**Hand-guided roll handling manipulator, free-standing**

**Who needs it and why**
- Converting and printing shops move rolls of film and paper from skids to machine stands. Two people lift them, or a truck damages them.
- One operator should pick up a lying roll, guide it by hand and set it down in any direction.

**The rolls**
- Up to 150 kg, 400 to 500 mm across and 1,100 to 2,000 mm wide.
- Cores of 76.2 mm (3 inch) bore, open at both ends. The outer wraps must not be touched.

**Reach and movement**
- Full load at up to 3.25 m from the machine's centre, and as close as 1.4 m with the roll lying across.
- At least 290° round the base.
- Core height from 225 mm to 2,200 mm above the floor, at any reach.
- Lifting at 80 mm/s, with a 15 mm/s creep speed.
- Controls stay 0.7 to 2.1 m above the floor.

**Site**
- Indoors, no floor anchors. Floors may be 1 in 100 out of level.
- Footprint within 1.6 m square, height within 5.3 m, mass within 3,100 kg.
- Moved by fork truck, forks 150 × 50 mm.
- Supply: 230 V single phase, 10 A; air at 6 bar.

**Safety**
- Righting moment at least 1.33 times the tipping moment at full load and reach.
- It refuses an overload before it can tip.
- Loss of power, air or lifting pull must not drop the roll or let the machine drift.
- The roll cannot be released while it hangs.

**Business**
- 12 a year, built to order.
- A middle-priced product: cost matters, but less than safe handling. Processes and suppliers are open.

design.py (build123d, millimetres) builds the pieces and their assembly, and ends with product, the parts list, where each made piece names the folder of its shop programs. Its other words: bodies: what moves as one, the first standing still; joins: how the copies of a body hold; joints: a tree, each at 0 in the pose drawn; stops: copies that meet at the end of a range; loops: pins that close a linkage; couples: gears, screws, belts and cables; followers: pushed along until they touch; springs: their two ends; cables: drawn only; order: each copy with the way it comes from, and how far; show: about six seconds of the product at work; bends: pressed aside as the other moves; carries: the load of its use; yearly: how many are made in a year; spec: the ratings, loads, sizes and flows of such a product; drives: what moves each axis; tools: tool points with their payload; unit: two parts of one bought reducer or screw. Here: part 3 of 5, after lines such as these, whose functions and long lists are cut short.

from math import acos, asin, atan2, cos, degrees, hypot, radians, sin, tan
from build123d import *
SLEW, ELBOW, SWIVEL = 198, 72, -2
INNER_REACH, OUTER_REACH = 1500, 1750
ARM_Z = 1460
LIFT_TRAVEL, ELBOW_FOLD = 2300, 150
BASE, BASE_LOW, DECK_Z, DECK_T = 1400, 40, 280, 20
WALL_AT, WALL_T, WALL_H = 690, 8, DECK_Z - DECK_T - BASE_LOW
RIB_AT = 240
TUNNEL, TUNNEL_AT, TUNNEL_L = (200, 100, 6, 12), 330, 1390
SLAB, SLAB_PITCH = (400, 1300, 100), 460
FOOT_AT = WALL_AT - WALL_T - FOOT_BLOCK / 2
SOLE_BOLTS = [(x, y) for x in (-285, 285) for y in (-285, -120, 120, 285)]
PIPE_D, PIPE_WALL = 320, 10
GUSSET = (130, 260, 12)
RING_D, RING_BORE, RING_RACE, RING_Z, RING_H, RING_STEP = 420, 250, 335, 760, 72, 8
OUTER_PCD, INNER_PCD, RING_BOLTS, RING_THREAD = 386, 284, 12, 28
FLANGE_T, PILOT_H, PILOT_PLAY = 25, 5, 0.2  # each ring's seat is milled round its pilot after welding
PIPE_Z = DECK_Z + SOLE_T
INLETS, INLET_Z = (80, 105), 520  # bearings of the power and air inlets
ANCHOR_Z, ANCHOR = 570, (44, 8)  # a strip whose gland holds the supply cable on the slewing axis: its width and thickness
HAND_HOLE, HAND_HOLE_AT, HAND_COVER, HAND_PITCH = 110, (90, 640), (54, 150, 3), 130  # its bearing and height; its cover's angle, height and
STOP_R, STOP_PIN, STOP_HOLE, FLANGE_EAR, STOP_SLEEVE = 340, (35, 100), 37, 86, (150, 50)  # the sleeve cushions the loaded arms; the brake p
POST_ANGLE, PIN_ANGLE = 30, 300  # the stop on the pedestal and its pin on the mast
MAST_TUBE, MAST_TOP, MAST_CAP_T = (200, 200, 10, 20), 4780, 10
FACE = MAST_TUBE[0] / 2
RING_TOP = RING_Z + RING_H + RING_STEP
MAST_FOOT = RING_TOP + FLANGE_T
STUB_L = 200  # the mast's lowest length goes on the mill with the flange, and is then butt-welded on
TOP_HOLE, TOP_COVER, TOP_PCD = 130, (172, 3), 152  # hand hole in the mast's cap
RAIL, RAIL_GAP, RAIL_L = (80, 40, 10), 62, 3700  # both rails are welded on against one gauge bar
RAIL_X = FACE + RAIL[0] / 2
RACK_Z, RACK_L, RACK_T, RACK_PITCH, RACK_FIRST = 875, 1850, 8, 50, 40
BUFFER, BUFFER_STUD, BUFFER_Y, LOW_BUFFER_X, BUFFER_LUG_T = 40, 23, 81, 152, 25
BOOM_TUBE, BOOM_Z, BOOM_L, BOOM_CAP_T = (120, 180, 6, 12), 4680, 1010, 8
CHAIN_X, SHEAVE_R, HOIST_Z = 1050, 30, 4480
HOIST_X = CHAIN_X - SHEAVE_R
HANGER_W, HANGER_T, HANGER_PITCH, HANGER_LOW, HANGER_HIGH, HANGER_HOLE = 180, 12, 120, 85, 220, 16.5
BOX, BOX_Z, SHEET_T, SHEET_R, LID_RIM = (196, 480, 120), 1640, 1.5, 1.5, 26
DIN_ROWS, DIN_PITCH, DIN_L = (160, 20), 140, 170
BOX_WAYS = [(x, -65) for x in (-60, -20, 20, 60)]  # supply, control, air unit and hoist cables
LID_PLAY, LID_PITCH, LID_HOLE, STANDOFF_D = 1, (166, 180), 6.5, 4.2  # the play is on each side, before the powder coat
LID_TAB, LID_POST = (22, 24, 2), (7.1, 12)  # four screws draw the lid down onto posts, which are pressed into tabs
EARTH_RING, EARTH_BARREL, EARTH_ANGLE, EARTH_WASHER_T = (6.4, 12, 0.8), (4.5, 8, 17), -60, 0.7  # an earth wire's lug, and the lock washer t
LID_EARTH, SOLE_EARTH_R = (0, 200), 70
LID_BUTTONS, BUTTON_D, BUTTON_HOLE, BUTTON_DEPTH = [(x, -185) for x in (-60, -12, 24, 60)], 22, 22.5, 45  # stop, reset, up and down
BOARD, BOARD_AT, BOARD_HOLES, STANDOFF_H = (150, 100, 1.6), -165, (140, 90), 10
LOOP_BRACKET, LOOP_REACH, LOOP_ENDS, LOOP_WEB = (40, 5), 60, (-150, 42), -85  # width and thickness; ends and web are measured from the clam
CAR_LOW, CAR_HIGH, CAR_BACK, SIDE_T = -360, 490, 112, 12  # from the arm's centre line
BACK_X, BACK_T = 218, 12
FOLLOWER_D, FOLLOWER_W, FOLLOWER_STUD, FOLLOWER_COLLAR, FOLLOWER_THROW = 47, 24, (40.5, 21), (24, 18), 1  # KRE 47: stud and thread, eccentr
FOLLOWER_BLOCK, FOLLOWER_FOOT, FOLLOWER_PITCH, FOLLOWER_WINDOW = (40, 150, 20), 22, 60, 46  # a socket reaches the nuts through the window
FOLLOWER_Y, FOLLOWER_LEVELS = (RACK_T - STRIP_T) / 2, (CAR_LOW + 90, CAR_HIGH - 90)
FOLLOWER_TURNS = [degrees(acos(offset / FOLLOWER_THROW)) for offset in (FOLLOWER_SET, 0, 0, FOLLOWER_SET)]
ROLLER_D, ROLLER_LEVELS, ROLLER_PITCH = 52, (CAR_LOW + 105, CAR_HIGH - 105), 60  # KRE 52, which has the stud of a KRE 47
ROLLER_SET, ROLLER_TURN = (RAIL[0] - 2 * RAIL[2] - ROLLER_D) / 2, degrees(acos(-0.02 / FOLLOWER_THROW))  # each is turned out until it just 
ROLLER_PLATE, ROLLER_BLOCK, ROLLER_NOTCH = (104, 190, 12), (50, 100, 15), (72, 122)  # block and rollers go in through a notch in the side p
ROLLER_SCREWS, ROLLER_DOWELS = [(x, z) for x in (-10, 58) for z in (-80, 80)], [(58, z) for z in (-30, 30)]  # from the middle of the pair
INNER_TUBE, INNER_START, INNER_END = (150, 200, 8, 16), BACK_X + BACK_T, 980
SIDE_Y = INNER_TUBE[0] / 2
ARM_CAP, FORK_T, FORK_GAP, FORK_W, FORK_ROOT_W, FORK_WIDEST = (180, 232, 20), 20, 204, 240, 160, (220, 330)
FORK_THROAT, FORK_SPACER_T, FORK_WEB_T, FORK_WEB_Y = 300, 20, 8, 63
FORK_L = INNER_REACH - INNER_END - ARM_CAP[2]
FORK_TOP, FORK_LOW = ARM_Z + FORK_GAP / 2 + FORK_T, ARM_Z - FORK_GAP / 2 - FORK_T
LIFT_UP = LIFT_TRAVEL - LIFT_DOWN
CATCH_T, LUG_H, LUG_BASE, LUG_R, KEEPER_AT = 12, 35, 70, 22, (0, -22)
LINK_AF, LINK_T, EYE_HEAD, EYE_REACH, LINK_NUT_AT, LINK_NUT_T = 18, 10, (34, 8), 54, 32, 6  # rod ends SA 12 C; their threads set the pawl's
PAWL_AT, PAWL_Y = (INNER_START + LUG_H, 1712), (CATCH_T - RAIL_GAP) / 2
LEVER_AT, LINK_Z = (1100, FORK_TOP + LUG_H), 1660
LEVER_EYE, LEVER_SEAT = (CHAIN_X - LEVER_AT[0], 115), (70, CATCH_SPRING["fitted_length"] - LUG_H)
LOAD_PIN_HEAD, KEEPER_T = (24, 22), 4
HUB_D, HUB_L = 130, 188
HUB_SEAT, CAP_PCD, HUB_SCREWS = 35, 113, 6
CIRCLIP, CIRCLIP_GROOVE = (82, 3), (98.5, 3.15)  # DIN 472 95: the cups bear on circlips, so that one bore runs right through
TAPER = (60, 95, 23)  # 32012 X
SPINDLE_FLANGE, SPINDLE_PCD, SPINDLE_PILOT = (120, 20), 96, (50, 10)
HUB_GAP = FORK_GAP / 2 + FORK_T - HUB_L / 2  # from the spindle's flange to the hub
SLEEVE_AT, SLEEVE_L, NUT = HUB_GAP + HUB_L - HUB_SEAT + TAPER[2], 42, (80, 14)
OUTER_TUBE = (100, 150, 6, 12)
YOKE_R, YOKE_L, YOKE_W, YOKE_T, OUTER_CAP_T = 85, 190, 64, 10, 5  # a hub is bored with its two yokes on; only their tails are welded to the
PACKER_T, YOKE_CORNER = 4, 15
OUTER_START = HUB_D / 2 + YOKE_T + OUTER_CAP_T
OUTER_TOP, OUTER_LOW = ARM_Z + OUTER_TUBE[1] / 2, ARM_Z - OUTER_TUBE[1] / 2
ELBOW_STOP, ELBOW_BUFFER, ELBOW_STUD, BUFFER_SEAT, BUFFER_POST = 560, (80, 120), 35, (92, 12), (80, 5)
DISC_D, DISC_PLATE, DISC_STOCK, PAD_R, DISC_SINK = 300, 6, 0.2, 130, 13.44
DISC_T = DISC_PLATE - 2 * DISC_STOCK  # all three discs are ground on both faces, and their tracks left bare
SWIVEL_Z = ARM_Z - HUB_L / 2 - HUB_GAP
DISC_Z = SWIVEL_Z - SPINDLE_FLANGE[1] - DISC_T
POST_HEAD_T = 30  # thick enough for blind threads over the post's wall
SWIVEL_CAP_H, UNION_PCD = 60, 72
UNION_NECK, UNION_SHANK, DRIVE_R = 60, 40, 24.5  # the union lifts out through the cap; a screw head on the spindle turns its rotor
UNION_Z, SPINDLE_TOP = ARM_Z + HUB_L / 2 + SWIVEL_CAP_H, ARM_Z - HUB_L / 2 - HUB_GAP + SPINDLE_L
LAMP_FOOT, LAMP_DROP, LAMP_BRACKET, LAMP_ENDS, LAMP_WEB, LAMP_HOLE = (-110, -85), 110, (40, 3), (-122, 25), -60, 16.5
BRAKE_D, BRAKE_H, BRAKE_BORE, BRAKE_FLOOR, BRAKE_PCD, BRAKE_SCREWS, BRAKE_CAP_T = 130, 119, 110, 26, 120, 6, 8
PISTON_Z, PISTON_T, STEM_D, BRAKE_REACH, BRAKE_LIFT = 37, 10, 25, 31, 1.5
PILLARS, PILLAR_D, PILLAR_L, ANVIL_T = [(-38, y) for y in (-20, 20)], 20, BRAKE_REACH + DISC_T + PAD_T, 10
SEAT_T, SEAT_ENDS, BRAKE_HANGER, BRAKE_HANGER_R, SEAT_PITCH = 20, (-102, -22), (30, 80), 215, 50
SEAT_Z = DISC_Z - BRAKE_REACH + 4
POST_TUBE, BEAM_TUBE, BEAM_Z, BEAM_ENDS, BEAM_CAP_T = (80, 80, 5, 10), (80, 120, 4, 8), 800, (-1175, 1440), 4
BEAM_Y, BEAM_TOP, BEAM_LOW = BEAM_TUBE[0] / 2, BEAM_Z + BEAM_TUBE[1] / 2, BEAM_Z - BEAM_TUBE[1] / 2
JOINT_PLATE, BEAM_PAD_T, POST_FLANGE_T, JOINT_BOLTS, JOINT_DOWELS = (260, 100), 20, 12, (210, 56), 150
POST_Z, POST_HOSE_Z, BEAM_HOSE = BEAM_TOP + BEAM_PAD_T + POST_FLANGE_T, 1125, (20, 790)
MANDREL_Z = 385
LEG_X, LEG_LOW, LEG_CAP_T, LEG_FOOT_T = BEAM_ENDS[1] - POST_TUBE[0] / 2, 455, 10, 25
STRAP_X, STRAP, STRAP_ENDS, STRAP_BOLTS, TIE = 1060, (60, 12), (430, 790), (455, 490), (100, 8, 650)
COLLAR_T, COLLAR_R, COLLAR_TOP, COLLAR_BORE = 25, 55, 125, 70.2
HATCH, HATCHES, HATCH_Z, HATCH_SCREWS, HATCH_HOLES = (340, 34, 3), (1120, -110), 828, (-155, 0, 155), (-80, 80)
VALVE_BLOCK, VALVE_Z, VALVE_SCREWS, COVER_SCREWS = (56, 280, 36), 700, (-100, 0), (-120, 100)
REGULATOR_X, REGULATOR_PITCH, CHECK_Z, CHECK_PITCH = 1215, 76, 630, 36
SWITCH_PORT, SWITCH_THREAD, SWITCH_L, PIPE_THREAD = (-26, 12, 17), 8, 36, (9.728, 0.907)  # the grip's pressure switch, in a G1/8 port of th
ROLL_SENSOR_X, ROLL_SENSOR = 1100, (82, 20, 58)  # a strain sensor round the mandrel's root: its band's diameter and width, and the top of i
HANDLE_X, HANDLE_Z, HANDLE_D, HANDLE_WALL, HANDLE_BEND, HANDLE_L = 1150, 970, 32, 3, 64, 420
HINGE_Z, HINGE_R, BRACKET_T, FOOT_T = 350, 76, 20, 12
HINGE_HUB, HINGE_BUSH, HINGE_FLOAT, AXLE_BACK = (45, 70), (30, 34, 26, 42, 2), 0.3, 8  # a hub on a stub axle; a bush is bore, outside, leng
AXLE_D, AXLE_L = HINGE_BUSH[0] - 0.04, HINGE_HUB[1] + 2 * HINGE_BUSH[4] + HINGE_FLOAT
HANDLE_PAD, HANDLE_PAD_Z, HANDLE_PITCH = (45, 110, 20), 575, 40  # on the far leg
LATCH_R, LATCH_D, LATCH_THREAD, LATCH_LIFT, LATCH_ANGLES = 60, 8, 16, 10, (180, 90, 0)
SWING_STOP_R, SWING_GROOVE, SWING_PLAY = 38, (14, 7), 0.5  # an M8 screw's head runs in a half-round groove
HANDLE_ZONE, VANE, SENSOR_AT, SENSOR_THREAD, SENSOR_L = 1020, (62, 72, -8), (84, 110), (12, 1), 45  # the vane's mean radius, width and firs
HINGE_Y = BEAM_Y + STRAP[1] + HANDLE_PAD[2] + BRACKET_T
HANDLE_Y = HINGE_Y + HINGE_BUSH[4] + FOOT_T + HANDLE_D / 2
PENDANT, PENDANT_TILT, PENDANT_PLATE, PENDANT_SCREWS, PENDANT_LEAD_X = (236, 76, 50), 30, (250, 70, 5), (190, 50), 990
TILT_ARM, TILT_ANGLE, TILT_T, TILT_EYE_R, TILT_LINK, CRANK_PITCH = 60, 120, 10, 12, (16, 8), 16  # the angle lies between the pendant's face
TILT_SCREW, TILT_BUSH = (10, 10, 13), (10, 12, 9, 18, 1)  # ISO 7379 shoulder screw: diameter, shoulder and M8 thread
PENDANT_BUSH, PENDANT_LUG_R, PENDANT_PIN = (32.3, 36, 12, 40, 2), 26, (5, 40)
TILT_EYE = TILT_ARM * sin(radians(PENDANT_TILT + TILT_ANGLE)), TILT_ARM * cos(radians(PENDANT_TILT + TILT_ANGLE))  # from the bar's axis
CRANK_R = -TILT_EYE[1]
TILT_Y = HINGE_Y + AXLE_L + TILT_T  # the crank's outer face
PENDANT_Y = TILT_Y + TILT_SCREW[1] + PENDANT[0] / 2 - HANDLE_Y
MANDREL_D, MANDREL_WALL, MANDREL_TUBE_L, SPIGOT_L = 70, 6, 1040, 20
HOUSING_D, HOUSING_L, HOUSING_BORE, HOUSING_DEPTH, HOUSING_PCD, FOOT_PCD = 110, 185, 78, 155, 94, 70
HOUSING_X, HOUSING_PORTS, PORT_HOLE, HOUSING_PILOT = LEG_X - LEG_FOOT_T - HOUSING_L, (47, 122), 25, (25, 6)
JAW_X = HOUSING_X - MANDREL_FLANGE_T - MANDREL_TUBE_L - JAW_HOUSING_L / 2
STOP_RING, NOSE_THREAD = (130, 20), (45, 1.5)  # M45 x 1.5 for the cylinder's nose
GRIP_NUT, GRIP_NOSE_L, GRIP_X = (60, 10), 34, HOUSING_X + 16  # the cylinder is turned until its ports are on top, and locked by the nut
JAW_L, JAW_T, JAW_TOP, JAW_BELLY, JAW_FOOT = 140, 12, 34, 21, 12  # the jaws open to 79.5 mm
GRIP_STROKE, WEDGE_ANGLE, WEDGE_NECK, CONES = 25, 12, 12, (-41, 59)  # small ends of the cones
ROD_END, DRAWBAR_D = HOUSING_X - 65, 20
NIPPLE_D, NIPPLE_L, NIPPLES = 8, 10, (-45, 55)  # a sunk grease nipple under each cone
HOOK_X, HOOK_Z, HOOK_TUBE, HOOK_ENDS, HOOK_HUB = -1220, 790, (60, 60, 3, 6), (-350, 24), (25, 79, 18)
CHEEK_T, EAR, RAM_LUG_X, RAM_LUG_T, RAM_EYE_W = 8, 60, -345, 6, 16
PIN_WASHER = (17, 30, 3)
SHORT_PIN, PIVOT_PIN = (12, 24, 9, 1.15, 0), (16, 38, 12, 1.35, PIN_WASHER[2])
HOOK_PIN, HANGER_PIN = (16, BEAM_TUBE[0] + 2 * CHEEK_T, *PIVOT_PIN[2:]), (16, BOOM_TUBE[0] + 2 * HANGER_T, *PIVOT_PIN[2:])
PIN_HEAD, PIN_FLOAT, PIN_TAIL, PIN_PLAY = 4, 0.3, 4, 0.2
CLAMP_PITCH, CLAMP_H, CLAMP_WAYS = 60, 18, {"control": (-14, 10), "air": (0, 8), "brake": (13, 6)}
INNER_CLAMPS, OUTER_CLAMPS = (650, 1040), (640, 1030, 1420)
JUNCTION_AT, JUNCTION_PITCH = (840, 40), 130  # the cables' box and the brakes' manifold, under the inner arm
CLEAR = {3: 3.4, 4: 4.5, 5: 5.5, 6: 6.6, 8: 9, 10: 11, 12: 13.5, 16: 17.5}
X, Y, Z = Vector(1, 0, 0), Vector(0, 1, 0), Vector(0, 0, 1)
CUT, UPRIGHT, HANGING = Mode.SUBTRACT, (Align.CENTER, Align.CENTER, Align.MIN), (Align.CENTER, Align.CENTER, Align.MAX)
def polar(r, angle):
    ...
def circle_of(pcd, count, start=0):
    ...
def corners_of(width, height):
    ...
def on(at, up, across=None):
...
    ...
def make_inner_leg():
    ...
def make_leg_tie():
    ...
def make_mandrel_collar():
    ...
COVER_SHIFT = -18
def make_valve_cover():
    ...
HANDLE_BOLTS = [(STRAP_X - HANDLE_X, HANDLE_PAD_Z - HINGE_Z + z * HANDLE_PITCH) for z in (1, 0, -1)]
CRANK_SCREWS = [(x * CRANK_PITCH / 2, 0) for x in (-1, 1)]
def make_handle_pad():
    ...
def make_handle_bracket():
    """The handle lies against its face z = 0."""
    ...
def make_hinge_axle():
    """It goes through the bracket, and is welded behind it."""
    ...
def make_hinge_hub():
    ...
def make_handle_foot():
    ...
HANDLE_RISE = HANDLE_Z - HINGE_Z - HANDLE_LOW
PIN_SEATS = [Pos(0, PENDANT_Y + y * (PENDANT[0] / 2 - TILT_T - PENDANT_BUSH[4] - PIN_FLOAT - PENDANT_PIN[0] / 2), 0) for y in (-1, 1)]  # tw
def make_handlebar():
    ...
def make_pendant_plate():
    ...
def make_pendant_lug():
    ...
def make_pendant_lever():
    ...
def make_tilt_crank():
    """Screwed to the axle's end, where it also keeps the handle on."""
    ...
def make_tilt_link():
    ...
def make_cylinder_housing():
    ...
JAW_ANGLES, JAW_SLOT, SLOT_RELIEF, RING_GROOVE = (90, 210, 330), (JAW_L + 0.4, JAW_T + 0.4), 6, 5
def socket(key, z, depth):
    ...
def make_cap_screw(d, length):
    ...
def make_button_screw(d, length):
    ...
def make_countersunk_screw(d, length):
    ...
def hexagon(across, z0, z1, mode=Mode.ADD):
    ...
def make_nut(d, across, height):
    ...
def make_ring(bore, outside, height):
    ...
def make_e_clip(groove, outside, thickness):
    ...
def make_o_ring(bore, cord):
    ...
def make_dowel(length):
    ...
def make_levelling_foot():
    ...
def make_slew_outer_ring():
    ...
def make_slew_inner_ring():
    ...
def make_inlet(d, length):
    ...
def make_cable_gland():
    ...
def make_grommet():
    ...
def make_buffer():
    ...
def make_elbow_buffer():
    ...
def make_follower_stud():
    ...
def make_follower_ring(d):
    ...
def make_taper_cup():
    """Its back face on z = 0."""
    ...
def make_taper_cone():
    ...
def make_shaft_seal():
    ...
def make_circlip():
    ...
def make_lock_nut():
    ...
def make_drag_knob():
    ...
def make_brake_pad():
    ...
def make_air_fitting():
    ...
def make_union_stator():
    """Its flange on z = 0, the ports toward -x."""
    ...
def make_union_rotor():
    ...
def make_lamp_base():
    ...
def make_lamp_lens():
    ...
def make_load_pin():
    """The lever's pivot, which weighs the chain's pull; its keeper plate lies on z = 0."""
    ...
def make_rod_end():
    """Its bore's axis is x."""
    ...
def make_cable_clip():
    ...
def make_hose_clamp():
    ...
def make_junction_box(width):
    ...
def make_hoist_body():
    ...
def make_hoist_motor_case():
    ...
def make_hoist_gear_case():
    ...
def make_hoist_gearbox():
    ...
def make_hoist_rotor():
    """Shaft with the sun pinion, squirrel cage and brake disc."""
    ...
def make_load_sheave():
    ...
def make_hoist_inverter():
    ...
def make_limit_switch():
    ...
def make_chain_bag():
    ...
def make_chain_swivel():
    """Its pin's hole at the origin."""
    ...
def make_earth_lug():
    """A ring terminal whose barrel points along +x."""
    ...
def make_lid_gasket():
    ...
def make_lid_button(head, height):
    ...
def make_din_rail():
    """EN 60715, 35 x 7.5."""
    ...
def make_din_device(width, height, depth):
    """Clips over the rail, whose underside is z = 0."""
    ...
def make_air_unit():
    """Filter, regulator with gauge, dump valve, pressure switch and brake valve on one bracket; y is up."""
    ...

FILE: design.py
def make_valve_block():
    width, length, depth = VALVE_BLOCK
    with BuildPart() as valves:
        Box(width, length, depth, align=UPRIGHT)
        drill(CLEAR[5], depth, level([(0, z) for z in VALVE_SCREWS], depth))
        drill(10, 10, level([(0, z) for z in VALVE_SCREWS], depth))
        drill(5, 12, level([(0, z) for z in COVER_SCREWS], depth))
    return valves.part


def make_grip_regulator():
    with BuildPart() as regulator:
        block((-46, 46), (-15, 15), (0, 4))
        block((-26, 26), (-26, 26), (0, 56))
        barrel(36, (0, 0, 56), Z, 36)
        barrel(50, (0, 26, 32), Y, 18)
        drill(CLEAR[4], 4, level([(x * REGULATOR_PITCH / 2, 0) for x in (-1, 1)], 4))
    return regulator.part


def make_check_valve():
    with BuildPart() as valve:
        Box(52, 44, 34, align=UPRIGHT)
        chamfer(edges().filter_by(Axis.Z), 3)
        drill(CLEAR[5], 34, level([(x * CHECK_PITCH / 2, 0) for x in (-1, 1)], 34))
        drill(PIPE_THREAD[0], SWITCH_THREAD + 2, [on(SWITCH_PORT, -X)])
    return valve.part


def make_grip_switch():
    r = PIPE_THREAD[0] / 2
    with BuildPart() as switch:
        revolve(half_section((0, -SWITCH_THREAD), (r, -SWITCH_THREAD, 0.6), (r, 0), (9, 0), (9, SWITCH_L, 2), (0, SWITCH_L)), Axis.Z)
        hexagon(19, 0, 12)
    return switch.part


def make_grease_nipple():
    with BuildPart() as nipple:
        revolve(half_section((0, -NIPPLE_L), (NIPPLE_D / 2, -NIPPLE_L, 0.6), (NIPPLE_D / 2, 0), (0, 0)), Axis.Z)
        socket(4, 0, 3)
        drill(2, NIPPLE_L, [Pos()])
    return nipple.part


def make_pendant():
    with BuildPart() as case:
        Box(*PENDANT, align=UPRIGHT)
        fillet(edges().filter_by(Axis.Z) + edges().group_by(Axis.Z)[-1], 8)
        drill(5, 12, level(corners_of(*PENDANT_SCREWS), 0, -Z))
    return case.part


def make_pendant_keys():
    """Up and down, each with a creep step; grip, two for release, hook down, hook up and brakes."""
    with BuildPart() as keys:
        with BuildSketch():
            RectangleRounded(160, 58, 6)
        extrude(amount=2)
        with GridLocations(40, 29, 4, 2):
            Cylinder(11, 10, align=UPRIGHT)
    return keys.part


def make_stop_button():
    with BuildPart() as button:
        revolve(half_section((0, 0), (14, 0), (14, 14), (20, 14), (20, 26, 5), (0, 26)), Axis.Z)
    return button.part


def make_hand_grip():
    with BuildPart() as grip:
        revolve(half_section((HANDLE_D / 2 - 0.5, -110), (22, -110), (22, -104), (19, -102), (19, 4, 3), (0, 4), (0, 0), (HANDLE_D / 2 - 0.5, 0)), Axis.Z)
    return grip.part


def make_flanged_bush(bore, outside, length, flange, thickness):
    """Its flange stands on z = 0."""
    with BuildPart() as bush:
        revolve(half_section((bore / 2, thickness - length), (outside / 2, thickness - length, 0.5), (outside / 2, 0), (flange / 2, 0), (flange / 2, thickness), (bore / 2, thickness, 0.3)), Axis.Z)
    return bush.part


def make_tilt_screw():
    d, shoulder, length = TILT_SCREW
    with BuildPart() as screw:
        revolve(half_section((0, -length), (4, -length, 0.8), (4, 0), (d / 2 - 0.02, 0), (d / 2 - 0.02, shoulder), (8, shoulder), (8, shoulder + 7, 0.8), (0, shoulder + 7)), Axis.Z)
        socket(5, shoulder + 7, 4)
    return screw.part


def make_spring_pin():
    r, end = PENDANT_PIN[0] / 2, PENDANT_PIN[1] / 2
    with BuildPart() as pin:
        revolve(half_section((r - 1, -end), (r, -end, 0.5), (r, end, 0.5), (r - 1, end)), Axis.Z)
    return pin.part


def make_handle_sensor():
    """Its active face on z = 0."""
    r = SENSOR_THREAD[0] / 2
    with BuildPart() as sensor:
        revolve(half_section((0, -SENSOR_L), (r - 2, -SENSOR_L, 1), (r - 1, 5 - SENSOR_L), (r, 5 - SENSOR_L), (r, 0, 0.5), (0, 0)), Axis.Z)
    return sensor.part


def make_roll_sensor():
    """A band round the mandrel, whose axis is z, with the gauge and its switch on top."""
    d, width, top = ROLL_SENSOR
    with BuildPart() as sensor:
        Cylinder(d / 2, width)
        block((-15, 15), (0, top), (-width / 2, width / 2))
        Cylinder(MANDREL_D / 2, width, mode=CUT)
    return sensor.part


def make_plunger_body():
    bore = LATCH_D / 2 + 0.02
    with BuildPart() as body:
        hexagon(19, 0, 20)
        barrel(LATCH_THREAD, (0, 0, 0), -Z, FOOT_T)
        barrel(2 * bore, (0, 0, -FOOT_T), Z, FOOT_T + 20, CUT)
        barrel(12, (0, 0, 2), Z, LATCH_LIFT + 4, CUT)
    return body.part


def make_plunger_pin():
    r, tip = LATCH_D / 2, -FOOT_T - LATCH_LIFT
    with BuildPart() as pin:
        revolve(half_section((0, tip), (r, tip, 1), (r, 2), (5.9, 2), (5.9, 6), (r, 6), (r, 21), (9, 21), (9, 32), (15.5, 36), (15.5, 44, 3), (0, 44)), Axis.Z)
    return pin.part


def make_tube_plug():
    width, height, wall, radius = HOOK_TUBE
    with BuildPart() as plug:
        with BuildSketch():
            RectangleRounded(width, height, radius)
        extrude(amount=4)
        with BuildSketch():
            RectangleRounded(width - 2 * wall, height - 2 * wall, radius - wall)
            Rectangle(width - 4 * wall, height - 4 * wall, mode=CUT)
        extrude(amount=-14)
    return plug.part


def make_grip_cylinder():
    """Its nose's shoulder on z = 0."""
    with BuildPart() as tube:
        revolve(half_section((10.03, -GRIP_NOSE_L), (22.5, -GRIP_NOSE_L, 1), (22.5, 0), (35, 0), (35, 125, 3), (0, 125), (0, 45 + GRIP_STROKE + 20), (31.5, 45 + GRIP_STROKE + 20), (31.5, 45), (10.03, 45)), Axis.Z)
    return tube.part


def make_grip_piston():
    shoulder = ROD_END - GRIP_X
    with BuildPart() as piston:
        revolve(half_section((0, shoulder - 20), (6, shoulder - 20, 1), (6, shoulder), (10, shoulder), (10, 45), (31.45, 45), (31.45, 65), (0, 65)), Axis.Z)
    return piston.part


RAM_L, RAM_STROKE, RAM_EYE = -RAM_LUG_X - EAR, 2 * EAR, SHORT_PIN[1] - 2 * RAM_LUG_T


def make_hook_cylinder():
    """Along x from its rear eye."""
    with BuildPart() as tube:
        barrel(38, (24, 0, 0), X, 200)
        barrel(26, (0, 0.2 - RAM_EYE / 2, 0), Y, RAM_EYE - 0.4)
        block((0, 24), (0.2 - RAM_EYE / 2, RAM_EYE / 2 - 0.2), (-10, 10))
        barrel(SHORT_PIN[0], (0, -10, 0), Y, 20, CUT)
        barrel(32, (48, 0, 0), X, RAM_STROKE + 25, CUT)
        barrel(12.06, (48, 0, 0), X, 180, CUT)
    return tube.part


def make_hook_ram():
    with BuildPart() as ram:
        barrel(31.9, (50, 0, 0), X, 20)
        barrel(12, (50, 0, 0), X, RAM_L - 60)
        barrel(32, (RAM_L, -RAM_EYE_W / 2, 0), Y, RAM_EYE_W)
        barrel(HOOK_PIN[0], (RAM_L, -10, 0), Y, 20, CUT)
    return ram.part


def make_hook_sensor():
    """A reed switch on a band round the cylinder, whose axis is z."""
    with BuildPart() as sensor:
        Cylinder(20, 8)
        block((-4, 4), (0, 27), (-15, 15))
        Cylinder(19, 30, mode=CUT)
    return sensor.part


# Where things stand

MAST = Rot(0, 0, SLEW)
FORK = MAST * Pos(INNER_REACH, 0, 0)
OUTER = FORK * Rot(0, 0, ELBOW)
WRIST = OUTER * Pos(OUTER_REACH, 0, 0)
TOOL = WRIST * Rot(0, 0, SWIVEL)
MANDREL = TOOL * on((0, 0, MANDREL_Z), X, Y)
HOOK = TOOL * Pos(HOOK_X, 0, HOOK_Z)
RAM = HOOK * Pos(RAM_LUG_X, 0, EAR)
HOIST = MAST * Pos(HOIST_X, 0, HOIST_Z)
MOTOR, GEARS = HOIST * on((0, 0, 0), Y), HOIST * on((0, 0, 0), -Y)
CABINET = MAST * BOX_SEAT
LID_AT = CABINET * Pos(0, 0, LID_Z) * Rot(0, 180, 0)
BUTTONS = [LID_AT * place for place in level(LID_BUTTONS, 0, -Z)]
NEAR_RAIL = MAST * Pos(RAIL_X, RAIL_GAP / 2, MAST_FOOT)
FAR_RAIL = MAST * Pos(RAIL_X, -RAIL_GAP / 2, MAST_FOOT) * Rot(0, 0, 180)
FEET = corners_of(2 * FOOT_AT, 2 * FOOT_AT)
UPPER_STOP = ARM_Z + CAR_HIGH + LIFT_UP + BUFFER
ROLLER_PAIRS = [(y, ARM_Z + z) for z in ROLLER_LEVELS for y in (1, -1)]
ROLLER_FACES = [MAST * on((RAIL_X, y * (SIDE_Y + SIDE_T), z), Y * y) for y, z in ROLLER_PAIRS]  # on the side plates, z pointing out

ROLLERS = [MAST * on((RAIL_X + x, y * (SIDE_Y + SIDE_T - ROLLER_BLOCK[2]), z + rise), Y * -y, X * x) * Rot(0, 0, y * ROLLER_TURN) * Pos(FOLLOWER_THROW, 0) for y, z in ROLLER_PAIRS for x, rise in ROLLER_HOLES]
BUFFER_SEATS = [FORK * Rot(0, 0, y * ELBOW_FOLD) * on((ELBOW_STOP, y * (OUTER_TUBE[0] / 2 + ELBOW_BUFFER[1]), ARM_Z), Y * -y) for y in (1, -1)]
FOLLOWER_BLOCKS = [MAST * on((BACK_X - FOLLOWER_FOOT - FOLLOWER_BLOCK[2], FOLLOWER_Y, ARM_Z + z), X, Y) for z in FOLLOWER_LEVELS]
FOLLOWER_SEATS = [place * Rot(0, 0, a) * Pos(0, FOLLOWER_PITCH / 2) for place in FOLLOWER_BLOCKS for a in (180, 0)]
FOLLOWERS = [seat * Rot(0, 0, turn) * Pos(FOLLOWER_THROW, 0) * Rot(180, 0, 0) for seat, turn in zip(FOLLOWER_SEATS, FOLLOWER_TURNS)]
SPINDLES = [FORK * on((0, 0, FORK_TOP), -Z), TOOL * Pos(0, 0, SWIVEL_Z)]
ARM_ENDS = [OUTER, WRIST * Rot(0, 0, 180)]
HUBS = [OUTER * Pos(0, 0, ARM_Z), WRIST * Pos(0, 0, ARM_Z) * Rot(0, 0, 90)]
BEARINGS = [spindle * seat for spindle in SPINDLES for seat in (on((0, 0, HUB_GAP + HUB_SEAT), -Z), Pos(0, 0, HUB_GAP + HUB_L - HUB_SEAT))]
CAP = HUBS[1] * Pos(0, 0, HUB_L / 2)
UNION = WRIST * Pos(0, 0, UNION_Z)
LAMP = FORK * Pos(0, 0, FORK_LOW)
BRAKES = [MAST * SLEW_BRAKE * Pos(0, 0, RING_Z + RING_H + DISC_T + BRAKE_REACH), FORK * Pos(-PAD_R, 0, ARM_Z + HUB_L / 2 + DISC_T + BRAKE_REACH), WRIST * on((-PAD_R, 0, DISC_Z - BRAKE_REACH), -Z)]
PAWL, LEVER = MAST * Pos(PAWL_AT[0], PAWL_Y, PAWL_AT[1]), MAST * Pos(LEVER_AT[0], 0, LEVER_AT[1])
LINK_ENDS = [MAST * Pos(x, PAWL_Y / 2, LINK_Z) for x in (PAWL_AT[0], LEVER_AT[0])]
ROD_ENDS = [end * on((0, 0, 0), toward) for end, toward in zip(LINK_ENDS, (X, -X))]
CHAIN_EYE = LEVER * Pos(LEVER_EYE[0], 0, LEVER_EYE[1])
LUG_FACES = (PIVOT_PIN[1] / 2, CATCH_T - PIVOT_PIN[1] / 2)
SHORT_PINS = [LINK_ENDS[0] * on((0, LINK_T / 2, 0), Y), LINK_ENDS[1] * on((0, (CATCH_T - PAWL_Y) / 2, 0), Y), *[place * on((0, SHORT_PIN[1] / 2, 0), Y) for place in (CHAIN_EYE, RAM)]]
PIVOT_PINS, LOAD_PIN = [PAWL * on((0, PIVOT_PIN[1] / 2, 0), Y)], LEVER * side(0, -PIVOT_PIN[1] / 2, 0)
HOOK_PINS = [HOOK * on((x, -HOOK_PIN[1] / 2, z), -Y) for x, z in ((0, 0), (-EAR, EAR))]
HANGER_PINS = [HOIST * on((x, HANGER_PIN[1] / 2, z), Y) for x, z in HANGER_HOLES]
LARGE_PINS = [(place, pin) for places, pin in ((HANGER_PINS, HANGER_PIN), (PIVOT_PINS, PIVOT_PIN), (HOOK_PINS, HOOK_PIN)) for place in places]
LOOP_CLAMPS = [MAST * seat * Pos(0, 0, LOOP_REACH) * Rot(0, 0, a) for seat, a in zip(LOOP_SEATS, (0, 180))]
CLAMPS = [LOOP_CLAMPS[0], *[MAST * on((x, 0, z), -Z, Y) for x, z in zip(INNER_CLAMPS, (ARM_Z - INNER_TUBE[1] / 2, FORK_LOW))], *[OUTER * on((x, 0, OUTER_TOP), Z, Y) for x in OUTER_CLAMPS], OUTER * FLANK_SEAT, LOOP_CLAMPS[1]]
JUNCTIONS = [MAST * on((JUNCTION_AT[0], y * JUNCTION_AT[1], ARM_Z - INNER_TUBE[1] / 2), -Z) for y in (-1, 1)]
JAWS = [MANDREL * Pos(0, 0, JAW_X) * Rot(0, 0, angle - 90) * on((JAW_T / 2, 0, 0), -X, Z) for angle in JAW_ANGLES]
GRIP_CYLINDER = MANDREL * Pos(0, 0, GRIP_X)
STOP_RING_AT = MANDREL * Pos(0, 0, STRAP_X - STRAP[0] / 2 - STOP_RING[1])
HINGE = TOOL * on((HANDLE_X, HINGE_Y, HINGE_Z), Y, -X)  # on the bracket's outer face; y is up
HANDLE = TOOL * Pos(HANDLE_X, HANDLE_Y, HANDLE_Z)
FOOT = HINGE * Pos(0, 0, HINGE_BUSH[4])
LATCH = FOOT * Pos(LATCH_R, 0, FOOT_T)
HANDLE_SENSOR = HINGE * Pos(polar(SENSOR_AT[0], 180 - SENSOR_AT[1]))
CARRIER = HANDLE * Rot(0, PENDANT_TILT, 0) * Pos(0, PENDANT_Y, 0)  # on the bar's axis, under the pendant's middle
TILT_PINS = [TOOL * on((HANDLE_X, TILT_Y, HINGE_Z - CRANK_R), Y), TOOL * on((HANDLE_X + TILT_EYE[0], TILT_Y + TILT_SCREW[1], HANDLE_Z + TILT_EYE[1]), -Y)]
TILT_LINK_AT = TOOL * on((HANDLE_X, TILT_Y + TILT_BUSH[4], HINGE_Z - CRANK_R), Y, (TILT_EYE[0], 0, HANDLE_Z - HINGE_Z))
PENDANT_SEAT = CARRIER * on((0, 0, PENDANT_LUG_R + 1), Z, Y)
PENDANT_FACE = PENDANT_SEAT * Pos(0, 0, PENDANT_PLATE[2] + PENDANT[2])
VALVES = TOOL * VALVE_SEAT
GRIP_SWITCH = TOOL * CHECK_SEAT * on(SWITCH_PORT, -X)
EARTHS = [CABINET * Pos(*EARTH_STUD, SHEET_T) * Rot(0, 0, EARTH_ANGLE), CABINET * on((*LID_EARTH, LID_Z - SHEET_T), -Z, -Y), Rot(0, 0, INLETS[0]) * Pos(SOLE_EARTH_R, 0, PIPE_Z)]  # mast, lid, pedestal
LID_POSTS = [CABINET * Pos(x, y, LID_Z - SHEET_T - LID_POST[1]) * Rot(0, 0, 180 * (x < 0)) for x, y in LID_SCREWS]
ON_LUG = Pos(0, 0, EARTH_WASHER_T + EARTH_RING[2])


def spread(piece, places):
    return [place * piece for place in places]


def under(frame, places):
    return [frame * place for place in places]


def on_carriage(thickness, out):
    """A plate at each pair of rollers, which reaches out so far from the side plate's outer face."""
    return [MAST * side(RAIL_X, y * (SIDE_Y + SIDE_T + out - thickness / 2) + thickness / 2, z) for y, z in ROLLER_PAIRS]


def through_roller_plates(points, out):
    return [MAST * on((RAIL_X + x, y * (SIDE_Y + SIDE_T + out), z + rise), Y * y) for y, z in ROLLER_PAIRS for x, rise in points]


def clip_seat(place, pin):
    _, grip, _, width, washer = pin
    return place * Pos(0, 0, -grip - washer - PIN_FLOAT - width + 0.025)


def din(x, row):
    return CABINET * Pos(x, DIN_ROWS[row], SHEET_T)


if __name__ == "__main__":
    assembly = Compound(children=[
        *spread(make_deck_plate(), [Rot(0, 0, a) * Pos(0, 0, DECK_Z - DECK_T) for a in (0, 180)]),  # Deck plate
        *spread(make_base_wall(), [Rot(0, 0, a) * side(0, WALL_T - WALL_AT, BASE_LOW) for a in (0, 180)]),  # Base wall
        *spread(make_cross_wall(), [on((x - WALL_T / 2, 0, BASE_LOW), X, Y) for x in (WALL_T / 2 - WALL_AT, -RIB_AT, RIB_AT, WALL_AT - WALL_T / 2)]),  # Cross wall
        *spread(make_fork_tunnel(), [Pos(0, y * TUNNEL_AT, BASE_LOW + TUNNEL[1] / 2) for y in (-1, 1)]),  # Fork tunnel
        *spread(make_ballast_slab(), [Pos(x * SLAB_PITCH, 0, BASE_LOW + TUNNEL[1]) for x in (-1, 0, 1)]),  # Ballast slab
        *spread(make_foot_block(), level(FEET, BASE_LOW)),  # Foot block
        *spread(make_levelling_foot(), level(FEET, 0)),  # Levelling foot
        *spread(make_nut(24, 36, 12), level(FEET, BASE_LOW - 12)),  # Foot nut
        Pos(0, 0, DECK_Z) * make_sole_plate(),  # Sole plate-1
        *spread(make_cap_screw(16, 45), level(SOLE_BOLTS, PIPE_Z)),  # Sole screw
        Pos(0, 0, PIPE_Z) * make_pedestal_pipe(),  # Pedestal pipe-1
        Rot(0, 0, HAND_HOLE_AT[0] + 180) * Pos(0, 0, ANCHOR_Z) * make_cable_anchor(),  # Cable anchor-1
        HAND_COVER_AT * make_pedestal_cover(),  # Pedestal cover-1
        *spread(make_button_screw(6, 12), under(HAND_COVER_AT, hand_screws(PIPE_D / 2 + HAND_COVER[2])) + under(MAST, level(TOP_SCREWS, MAST_TOP + TOP_COVER[1]))),  # Access screw
        *spread(make_gusset(), [Rot(0, 0, a) * side(PIPE_D / 2, GUSSET[2] / 2, PIPE_Z) for a in range(45, 360, 90)]),  # Gusset
        Pos(0, 0, RING_Z - FLANGE_T) * Rot(0, 0, POST_ANGLE) * make_pedestal_flange(),  # Pedestal flange-1
        *spread(make_stop_pin(), [Pos(*polar(STOP_R, POST_ANGLE), RING_Z + STOP_SLEEVE[1] - STOP_PIN[1]), MAST * Pos(*polar(STOP_R, PIN_ANGLE), MAST_FOOT - STOP_PIN[1])]),  # Stop pin
        Pos(*polar(STOP_R, POST_ANGLE), RING_Z) * make_ring(STOP_PIN[0] - 1, *STOP_SLEEVE),  # Stop sleeve-1
        Pos(0, 0, PIPE_Z) * inlet(INLETS[0]) * make_inlet(26, 30),  # Power inlet-1
        Pos(0, 0, PIPE_Z) * inlet(INLETS[1]) * make_inlet(23, 50),  # Air inlet-1
        Pos(0, 0, RING_Z) * make_slew_outer_ring(),  # Slew outer ring-1
        MAST * Pos(0, 0, RING_Z) * make_slew_inner_ring(),  # Slew inner ring-1
        *spread(make_cap_screw(12, 45), level(circle_of(OUTER_PCD, RING_BOLTS), RING_Z - FLANGE_T, -Z)),  # Outer ring screw
        *spread(make_cap_screw(12, 45), under(MAST, level(circle_of(INNER_PCD, RING_BOLTS), MAST_FOOT))),  # Inner ring screw
        Pos(0, 0, RING_Z + RING_H) * make_slew_disc(),  # Slew disc-1
        *spread(make_countersunk_screw(6, 16), level(SLEW_DISC_SCREWS, RING_Z + RING_H + DISC_T) + under(HUBS[0], level(HUB_HOLES, HUB_L / 2 + DISC_T))),  # Disc screw

        MAST * Pos(0, 0, RING_TOP) * make_mast_flange(),  # Mast flange-1
        MAST * Pos(0, 0, MAST_FOOT) * make_mast_stub(),  # Mast stub-1
        MAST * Pos(0, 0, MAST_FOOT + STUB_L) * make_mast_tube(),  # Mast tube-1
        MAST * Pos(0, 0, MAST_TOP - MAST_CAP_T) * make_mast_cap(),  # Mast cap-1
        MAST * Pos(0, 0, MAST_TOP) * make_mast_cover(),  # Mast cover-1
        NEAR_RAIL * make_near_rail(),  # Near rail-1
        FAR_RAIL * make_far_rail(),  # Far rail-1
        *spread(make_rack(), [MAST * side(0, RACK_T - RAIL_GAP / 2, RACK_Z + k * RACK_L) for k in (0, 1)]),  # Rack
        *spread(make_countersunk_screw(10, 20), under(FAR_RAIL, RACK_SCREWS)),  # Rack screw
        *spread(make_wear_strip(), [MAST * side(0, RAIL_GAP / 2, RACK_Z + k * RACK_L) for k in (0, 1)]),  # Wear strip
        *spread(make_countersunk_screw(10, 16), under(NEAR_RAIL, STRIP_SCREWS)),  # Strip screw
        *spread(make_buffer_lug(), [MAST * Pos(RAIL_X, 0, UPPER_STOP) * Rot(0, 0, a) * Pos(0, BUFFER_Y) for a in (0, 180)]),  # Buffer lug
        *spread(make_buffer(), [MAST * on((x, y * BUFFER_Y, z), up) for x, z, up in ((LOW_BUFFER_X, MAST_FOOT, Z), (RAIL_X, UPPER_STOP, -Z)) for y in (1, -1)]),  # Buffer
        MAST * Pos(FACE, 0, BOOM_Z) * make_boom_tube(),  # Boom tube-1
        MAST * on((FACE + BOOM_L, 0, BOOM_Z), X, Y) * make_boom_cap(),  # Boom cap-1
        *spread(make_cable_clip(), under(MAST, CLIP_SEATS)),  # Cable clip
        *spread(make_cap_screw(5, 10), [MAST * seat * Pos(0, 0, 3) for seat in CLIP_SEATS]),  # Clip screw
        *spread(make_hanger_plate(), [HOIST * side(0, y, 0) for y in (BOOM_TUBE[0] / 2 + HANGER_T, -BOOM_TUBE[0] / 2)]),  # Hanger plate
        *spread(make_hanger_pin(), HANGER_PINS),  # Hanger pin
        HOIST * make_hoist_body(),  # Hoist body-1
        MOTOR * make_hoist_motor_case(),  # Hoist motor case-1
        GEARS * make_hoist_gear_case(),  # Hoist gear case-1
        GEARS * make_hoist_gearbox(),  # Hoist gearbox-1
        MOTOR * Pos(0, 0, 92) * make_ring(63, 124, 80),  # Hoist stator-1
        MOTOR * Pos(0, 0, 184.05) * make_ring(20, 124, 26),  # Hoist brake-1
        *spread(make_ring(30.05, 55, 13), [place * Pos(0, 0, 22) for place in (MOTOR, GEARS)]),  # Sheave bearing
        *spread(make_ring(12.05, 28, 8), [MOTOR * Pos(0, 0, z) for z in (77, 216)]),  # Rotor bearing
        MOTOR * make_hoist_rotor(),  # Hoist rotor-1
        MOTOR * make_load_sheave(),  # Load sheave-1
        HOIST * make_limit_switch(),  # Hoist limit switch-1
        HOIST * make_hoist_inverter(),  # Hoist inverter-1
        HOIST * make_chain_bag(),  # Chain bag-1

        CABINET * make_control_box(),  # Control box-1
        LID_AT * make_box_lid(),  # Box lid-1
        LID_AT * Pos(0, 0, SHEET_T) * make_lid_gasket(),  # Lid gasket-1
        BUTTONS[0] * make_lid_button(40, 30),  # Lid stop button-1
        *spread(make_lid_button(22, 14), BUTTONS[1:]),  # Lid button
        *spread(make_nut(BUTTON_D, 27, 6), [place * Pos(0, 0, -SHEET_T - 6) for place in BUTTONS]),  # Button nut
        *spread(make_lid_tab(), LID_POSTS),  # Lid tab
        *spread(make_ring(5, *LID_POST), LID_POSTS),  # Lid post
        *spread(make_button_screw(5, 10), under(CABINET, level(LID_SCREWS, LID_Z))),  # Lid screw
        *spread(make_din_rail(), [din(0, row) for row in (0, 1)]),  # DIN rail
        *spread(make_button_screw(6, 12), under(CABINET, level(DIN_SCREWS, SHEET_T + 1) + level(BOX_SCREWS, SHEET_T))),  # Box screw
        *spread(make_ring(6.4, 11, EARTH_WASHER_T), EARTHS),  # Earth lock washer
        *spread(make_earth_lug(), [place * Pos(0, 0, EARTH_WASHER_T) for place in EARTHS]),  # Earth lug
        *spread(make_button_screw(6, 12), [EARTHS[0] * ON_LUG, EARTHS[2] * ON_LUG]),  # Earth screw
        CABINET * Pos(*LID_EARTH, LID_Z) * make_button_screw(6, 10),  # Lid earth screw-1
        EARTHS[1] * ON_LUG * make_nut(6, 10, 5.2),  # Earth nut-1
        *spread(make_din_device(45, 77, 86), [din(x, 0) for x in (-58, -10)]),  # Contactor
        din(28, 0) * make_din_device(22.5, 90, 86),  # Safety relay-1
        din(60, 0) * make_din_device(35, 90, 60),  # Load monitor-1
        din(-52, 1) * make_din_device(36, 85, 72),  # Breaker-1
        din(-4, 1) * make_din_device(53, 90, 60),  # Power supply-1
        din(50, 1) * make_din_device(46, 60, 50),  # Terminal block-1
        *spread(make_ring(3, STANDOFF_D, STANDOFF_H), under(CABINET, level(BOARD_POSTS, 0))),  # Standoff
        CABINET * Pos(0, BOARD_AT, STANDOFF_H) * make_interlock_board(),  # Interlock board-1
        *spread(make_button_screw(3, 6), under(CABINET, level(BOARD_POSTS, STANDOFF_H + BOARD[2]))),  # Board screw
        *spread(make_cable_gland(), under(CABINET, level(BOX_WAYS, SHEET_T)) + under(MAST, LOOP_WAYS + [HOIST_WAY]) + [TOOL * PENDANT_WAY, Pos(0, 0, ANCHOR_Z + ANCHOR[1])]),  # Cable gland
        *spread(make_grommet(), under(MAST, MAST_WAYS) + under(TOOL, [POST_WAY] + BEAM_WAYS)),  # Grommet
        MAST * AIR_UNIT_SEAT * make_air_unit(),  # Air unit-1
        *spread(make_button_screw(6, 12), [MAST * place * Pos(0, 0, 4) for place in AIR_UNIT_SCREWS]),  # Air unit screw

        *spread(make_side_plate(), [MAST * side(0, y, ARM_Z) for y in (SIDE_Y + SIDE_T, -SIDE_Y)]),  # Side plate
        MAST * on((BACK_X, 0, ARM_Z), X, Y) * make_back_plate(),  # Back plate-1
        *spread(make_follower_block(), FOLLOWER_BLOCKS),  # Follower block
        *spread(make_follower_stud(), FOLLOWERS),  # Follower stud
        *spread(make_follower_ring(FOLLOWER_D), FOLLOWERS),  # Follower ring
        *spread(make_follower_foot(), [place * Pos(0, y * (FOLLOWER_BLOCK[1] - FOLLOWER_BLOCK[2]) / 2, FOLLOWER_BLOCK[2]) for place in FOLLOWER_BLOCKS for y in (-1, 1)]),  # Follower foot
        *spread(make_nut(20, 30, 18), [place * on((0, 0, -FOLLOWER_BLOCK[2]), -Z) for place in FOLLOWERS]),  # Follower nut
        *spread(make_roller_plate(), on_carriage(ROLLER_PLATE[2], ROLLER_PLATE[2])),  # Roller plate
        *spread(make_roller_block(), on_carriage(ROLLER_BLOCK[2], 0)),  # Roller block
        *spread(make_follower_stud(), ROLLERS),  # Roller stud
        *spread(make_follower_ring(ROLLER_D), ROLLERS),  # Main roller
        *spread(make_nut(20, 30, 10), [place * on((0, 0, -ROLLER_BLOCK[2] - ROLLER_PLATE[2]), -Z) for place in ROLLERS]),  # Roller nut
        *spread(make_cap_screw(10, 25), through_roller_plates(ROLLER_SCREWS, ROLLER_PLATE[2])),  # Roller screw
        *spread(make_dowel(SIDE_T + ROLLER_PLATE[2]), through_roller_plates(ROLLER_DOWELS, -SIDE_T)),  # Roller dowel
        MAST * Pos(INNER_START, 0, ARM_Z) * make_inner_arm(),  # Inner arm-1
        MAST * on((INNER_END, 0, ARM_Z), X, Y) * make_arm_cap(),  # Arm cap-1
        *spread(make_fork_web(), [FORK * side(-FORK_L, y * FORK_WEB_Y + FORK_WEB_T / 2, ARM_Z) for y in (1, -1)]),  # Fork web
        FORK * Pos(-FORK_THROAT - FORK_SPACER_T / 2, 0, ARM_Z) * make_fork_spacer(),  # Fork spacer-1
        FORK * Pos(0, 0, FORK_TOP - FORK_T) * make_upper_fork(),  # Upper fork-1
        LAMP * make_lower_fork(),  # Lower fork-1
        *spread(make_buffer_post(), [seat * Pos(0, 0, -BUFFER_SEAT[1]) for seat in BUFFER_SEATS]),  # Buffer post
        *spread(make_buffer_seat(), [seat * Pos(0, 0, -BUFFER_SEAT[1]) for seat in BUFFER_SEATS]),  # Buffer seat
        *spread(make_elbow_buffer(), BUFFER_SEATS),  # Elbow buffer
        *spread(make_pivot_lug(), [PAWL * side(0, y, 0) * Rot(0, 0, -90) for y in LUG_FACES] + [LEVER * side(0, y, 0) for y in LUG_FACES]),  # Pivot lug
        PAWL * side(0, CATCH_T / 2, 0) * make_pawl(),  # Pawl-1
        LEVER * side(0, CATCH_T / 2, 0) * make_lift_lever(),  # Lift lever-1
        ROD_ENDS[0] * Pos(0, 0, LINK_NUT_AT + LINK_NUT_T) * make_catch_link(),  # Catch link-1
        *spread(make_rod_end(), ROD_ENDS),  # Rod end
        *spread(make_nut(12, LINK_AF, LINK_NUT_T), [end * Pos(0, 0, LINK_NUT_AT) for end in ROD_ENDS]),  # Link nut
        FORK * Pos(*SPRING_STUD, FORK_TOP) * make_catch_spring(),  # Catch spring-1
        *spread(make_cap_screw(6, 8), [FORK * Pos(*SPRING_STUD, FORK_TOP), LEVER * on((LEVER_SEAT[0], 0, LEVER_SEAT[1]), -Z)]),  # Spring stud
        CHAIN_EYE * make_chain_swivel(),  # Chain swivel-1
        PIVOT_PINS[0] * make_pivot_pin(),  # Pivot pin-1
        LOAD_PIN * make_load_pin(),  # Load pin-1
        LOAD_PIN * Pos(*KEEPER_AT, KEEPER_T) * make_cap_screw(5, 12),  # Keeper screw-1
        *spread(make_short_pin(), SHORT_PINS),  # Short pin
        *spread(make_e_clip(9, 18.5, 1.1), [clip_seat(place, SHORT_PIN) for place in SHORT_PINS]),  # Small clip
        *spread(make_e_clip(12, 23, 1.3), [clip_seat(place, pin) for place, pin in LARGE_PINS]),  # Large clip
        *spread(make_ring(*PIN_WASHER), [place * Pos(0, 0, -pin[1] - PIN_WASHER[2]) for place, pin in LARGE_PINS]),  # Pin washer
        JUNCTIONS[0] * make_junction_box(36),  # Junction box-1
        JUNCTIONS[1] * make_junction_box(24),  # Brake manifold-1
        *spread(make_cap_screw(5, 10), [place * Pos(x * JUNCTION_PITCH / 2, 0, 4) for place in JUNCTIONS for x in (-1, 1)]),  # Junction screw
        LAMP * make_lamp_bracket(),  # Lamp bracket-1
        *spread(make_cap_screw(6, 16), under(LAMP, level([(x, 0) for x in LAMP_FOOT], -LAMP_BRACKET[1], -Z))),  # Bracket screw
        LAMP * Pos(0, 0, -LAMP_DROP) * make_lamp_base(),  # Lamp base-1
        LAMP * Pos(0, 0, -LAMP_DROP) * make_lamp_lens(),  # Lamp lens-1
        LAMP * Pos(0, 0, LAMP_BRACKET[1] - LAMP_DROP) * make_nut(16, 24, 8),  # Lamp nut-1
        *spread(make_loop_bracket(), under(MAST, LOOP_SEATS)),  # Loop bracket
        *spread(make_hose_clamp(), CLAMPS),  # Hose clamp
        *spread(make_cap_screw(5, 25), [place for clamp in CLAMPS for place in clamp_screws(clamp * Pos(0, 0, CLAMP_H))]),  # Clamp screw

        OUTER * Pos(0, 0, ARM_Z) * make_outer_arm(),  # Outer arm-1
        *spread(make_outer_cap(), [OUTER * on((OUTER_START, 0, ARM_Z), -X, Y), WRIST * on((-OUTER_START, 0, ARM_Z), X, Y)]),  # Outer cap
        *spread(make_hub(), HUBS),  # Hub
        *spread(make_hub_yoke(), [end * Pos(0, 0, z) for end in ARM_ENDS for z in (OUTER_LOW - PACKER_T - YOKE_T, OUTER_TOP + PACKER_T)]),  # Hub yoke
        *spread(make_yoke_packer(), [end * Pos(0, 0, z) for end in ARM_ENDS for z in (OUTER_LOW - PACKER_T, OUTER_TOP)]),  # Yoke packer
        HUBS[0] * Pos(0, 0, HUB_L / 2) * make_elbow_disc(),  # Elbow disc-1
        *spread(make_drag_knob(), [hub * KNOB_SEAT for hub in HUBS]),  # Drag knob
        *spread(make_spindle(), SPINDLES),  # Spindle
        *spread(make_circlip(), [place * Pos(0, 0, -CIRCLIP[1]) for place in BEARINGS]),  # Circlip
        *spread(make_taper_cup(), BEARINGS),  # Bearing cup

        *spread(make_taper_cone(), BEARINGS),  # Bearing cone
        *spread(make_shaft_seal(), [place * Pos(0, 0, TAPER[2] + 1.5) for place in BEARINGS]),  # Shaft seal
        *spread(make_spindle_sleeve(), [place * Pos(0, 0, SLEEVE_AT) for place in SPINDLES]),  # Spindle sleeve
        *spread(make_lock_nut(), [place * Pos(0, 0, SLEEVE_AT + SLEEVE_L) for place in SPINDLES]),  # Lock nut
        *spread(make_cap_screw(10, 35), under(SPINDLES[0], level(circle_of(SPINDLE_PCD, 6, 30), -SPINDLE_FLANGE[1], -Z))),  # Elbow screw
        *spread(make_cap_screw(10, 40), under(SPINDLES[1], level(circle_of(SPINDLE_PCD, 6, 30), 0))),  # Swivel screw
        CAP * make_swivel_cap(),  # Swivel cap-1
        *spread(make_cap_screw(6, 70), under(CAP, level(HUB_HOLES, SWIVEL_CAP_H))),  # Cap screw
        UNION * make_union_stator(),  # Union stator-1
        TOOL * Pos(0, 0, UNION_Z) * make_union_rotor(),  # Union rotor-1
        TOOL * Pos(DRIVE_R, 0, SPINDLE_TOP) * make_cap_screw(4, 6),  # Drive screw-1
        *spread(make_cap_screw(4, 12), under(UNION, level(circle_of(UNION_PCD, 2, 90), 4))),  # Union screw
        WRIST * Pos(-BRAKE_HANGER_R, 0, SEAT_Z + SEAT_T) * make_brake_hanger(),  # Brake hanger-1
        WRIST * Pos(-PAD_R, 0, SEAT_Z) * make_brake_seat(),  # Brake seat-1
        *spread(make_cap_screw(10, 40), under(WRIST * Pos(-BRAKE_HANGER_R, 0), level(SEAT_BOLTS, SEAT_Z, -Z))),  # Seat screw

        *spread(make_brake_body(), BRAKES),  # Brake body
        *spread(make_brake_piston(), BRAKES),  # Brake piston
        *spread(make_brake_pad(), [brake * place for place in (Pos(0, 0, -BRAKE_REACH), on((0, 0, -BRAKE_REACH - DISC_T), -Z)) for brake in BRAKES]),  # Brake pad
        *spread(make_o_ring(20, 3), [brake * Pos(0, 0, STEM_SEAL_Z) for brake in BRAKES]),  # Stem seal
        *spread(make_o_ring(BRAKE_BORE - 2 * SEAL_DEPTH, 3), [brake * Pos(0, 0, PISTON_SEAL_Z) for brake in BRAKES]),  # Piston seal
        *spread(make_brake_spring(), [brake * Pos(0, 0, PISTON_Z + PISTON_T) for brake in BRAKES]),  # Brake spring
        *spread(make_brake_cap(), [brake * Pos(0, 0, BRAKE_H) for brake in BRAKES]),  # Brake cap
        *spread(make_cap_screw(5, 30), [brake * place for brake in BRAKES for place in level(BRAKE_HOLES, BRAKE_H + BRAKE_CAP_T)]),  # Brake screw
        *spread(make_brake_pillar(), [brake * place for brake in BRAKES for place in level(PILLARS, -PILLAR_L)]),  # Brake pillar
        *spread(make_brake_anvil(), [brake * on((0, 0, -PILLAR_L), -Z) for brake in BRAKES]),  # Brake anvil
        *spread(make_countersunk_screw(10, 65), [brake * place for brake in BRAKES for place in level(PILLARS, -PILLAR_L - ANVIL_T, -Z)]),  # Anvil screw
        *spread(make_air_fitting(), [brake * BRAKE_PORT for brake in BRAKES]),  # Brake fitting

        TOOL * Pos(0, 0, DISC_Z) * make_swivel_disc(),  # Swivel disc-1
        TOOL * Pos(0, 0, DISC_Z - POST_HEAD_T) * make_post_head(),  # Post head-1
        TOOL * Pos(0, 0, POST_Z) * make_drop_post(),  # Drop post-1
        TOOL * Pos(0, 0, POST_Z - POST_FLANGE_T) * make_post_flange(),  # Post flange-1
        TOOL * Pos(0, 0, BEAM_TOP) * make_beam_pad(),  # Beam pad-1
        *spread(make_cap_screw(12, 30), under(TOOL, level(corners_of(*JOINT_BOLTS), POST_Z))),  # Tool screw
        *spread(make_dowel(30), under(TOOL, level(DOWELS, BEAM_TOP))),  # Dowel
        TOOL * Pos(0, 0, BEAM_Z) * make_tool_beam(),  # Tool beam-1
        *spread(make_beam_cap(), [TOOL * on((x, 0, BEAM_Z), up, Y) for x, up in zip(BEAM_ENDS, (-X, X))]),  # Beam cap
        *spread(make_hatch_cover(), under(TOOL, HATCH_SEATS)),  # Hatch cover
        *spread(make_button_screw(4, 8), [TOOL * seat * Pos(x, 0, HATCH[2]) for seat in HATCH_SEATS for x in HATCH_SCREWS]),  # Hatch screw
        TOOL * Pos(LEG_X, 0, LEG_LOW) * make_outer_leg(),  # Outer leg-1
        TOOL * Pos(LEG_X, 0, LEG_LOW - LEG_CAP_T) * make_leg_cap(),  # Leg cap-1
        MANDREL * Pos(0, 0, LEG_X - LEG_FOOT_T) * make_leg_foot(),  # Leg foot-1
        *spread(make_inner_leg(), [TOOL * side(STRAP_X, y, STRAP_ENDS[0]) for y in (BEAM_Y + STRAP[1], -BEAM_Y)]),  # Inner leg
        TOOL * on((STRAP_X - TIE[1] / 2, 0, TIE[2]), X, Y) * make_leg_tie(),  # Leg tie-1
        MANDREL * Pos(0, 0, STRAP_X - COLLAR_T / 2) * make_mandrel_collar(),  # Mandrel collar-1
        *spread(make_cap_screw(10, 30), [TOOL * on((STRAP_X, y * (BEAM_Y + STRAP[1]), z), Y * y) for y in (1, -1) for z in STRAP_BOLTS]),  # Collar screw
        VALVES * make_valve_block(),  # Valve block-1
        *spread(make_cap_screw(5, 35), [VALVES * Pos(0, z, VALVE_BLOCK[2] - 10) for z in VALVE_SCREWS]),  # Valve screw
        VALVES * Pos(0, COVER_SHIFT, VALVE_BLOCK[2] + SHEET_T) * Rot(0, 180, 0) * make_valve_cover(),  # Valve cover-1
        *spread(make_button_screw(5, 10), [VALVES * Pos(0, z, VALVE_BLOCK[2] + SHEET_T) for z in COVER_SCREWS]),  # Cover screw
        TOOL * REGULATOR_SEAT * make_grip_regulator(),  # Grip regulator-1
        *spread(make_cap_screw(4, 12), [TOOL * REGULATOR_SEAT * Pos(x * REGULATOR_PITCH / 2, 0, 4) for x in (-1, 1)]),  # Regulator screw
        TOOL * CHECK_SEAT * make_check_valve(),  # Check valve-1
        *spread(make_cap_screw(5, 40), [TOOL * CHECK_SEAT * Pos(x * CHECK_PITCH / 2, 0, 34) for x in (-1, 1)]),  # Check valve screw
        GRIP_SWITCH * make_grip_switch(),  # Grip switch-1
        TOOL * on((STRAP_X, BEAM_Y + STRAP[1], HANDLE_PAD_Z), Y) * make_handle_pad(),  # Handle pad-1
        TOOL * side(HANDLE_X, HINGE_Y, HINGE_Z) * make_handle_bracket(),  # Handle bracket-1
        HINGE * make_hinge_axle(),  # Hinge axle-1
        FOOT * make_handle_foot(),  # Handle foot-1
        FOOT * make_hinge_hub(),  # Hinge hub-1
        *spread(make_flanged_bush(*HINGE_BUSH), [FOOT * on((0, 0, 0), -Z), FOOT * Pos(0, 0, HINGE_HUB[1])]),  # Hinge bush
        FOOT * on((0, SWING_STOP_R, 0), -Z) * make_cap_screw(8, 12),  # Swing stop-1
        HANDLE_SENSOR * make_handle_sensor(),  # Handle sensor-1
        HANDLE_SENSOR * on((0, 0, -BRACKET_T), -Z) * make_nut(SENSOR_THREAD[0], 18, 6),  # Sensor nut-1
        LATCH * make_plunger_body(),  # Plunger body-1
        LATCH * make_plunger_pin(),  # Plunger pin-1
        *spread(make_cap_screw(8, 35), [TOOL * on((HANDLE_X + x, HINGE_Y, HINGE_Z + z), Y) for x, z in HANDLE_BOLTS]),  # Handle screw
        HANDLE * Pos(0, 0, -HANDLE_RISE) * make_handlebar(),  # Handlebar-1
        HANDLE * on((0, HANDLE_L, 0), Y) * make_hand_grip(),  # Hand grip-1
        HINGE * Pos(0, 0, AXLE_L) * make_tilt_crank(),  # Tilt crank-1
        *spread(make_countersunk_screw(6, 20), under(HINGE, level(CRANK_SCREWS, AXLE_L + TILT_T))),  # Crank screw
        TILT_LINK_AT * make_tilt_link(),  # Tilt link-1
        *spread(make_flanged_bush(*TILT_BUSH), [pin * on((0, 0, TILT_BUSH[4]), -Z) for pin in TILT_PINS]),  # Tilt bush
        *spread(make_tilt_screw(), TILT_PINS),  # Tilt screw
        CARRIER * side(0, TILT_T - PENDANT[0] / 2, 0) * make_pendant_lever(),  # Pendant lever-1
        CARRIER * side(0, PENDANT[0] / 2, 0) * make_pendant_lug(),  # Pendant lug-1
        *spread(make_flanged_bush(*PENDANT_BUSH), [CARRIER * on((0, y * (PENDANT[0] / 2 - TILT_T), 0), Y * -y) for y in (-1, 1)]),  # Pendant bush
        *spread(make_spring_pin(), under(HANDLE, PIN_SEATS)),  # Pendant pin
        PENDANT_SEAT * make_pendant_plate(),  # Pendant plate-1
        PENDANT_SEAT * Pos(0, 0, PENDANT_PLATE[2]) * make_pendant(),  # Pendant-1
        PENDANT_FACE * Pos(25, 0) * make_pendant_keys(),  # Pendant keys-1
        PENDANT_FACE * Pos(-85, 0) * make_stop_button(),  # Stop button-1
        *spread(make_button_screw(5, 12), under(PENDANT_SEAT, level(corners_of(*PENDANT_SCREWS), 0, -Z))),  # Pendant screw

        MANDREL * Pos(0, 0, HOUSING_X) * make_cylinder_housing(),  # Cylinder housing-1
        *spread(make_cap_screw(10, 40), under(MANDREL, level(circle_of(FOOT_PCD, 4, 45), LEG_X))),  # Foot screw
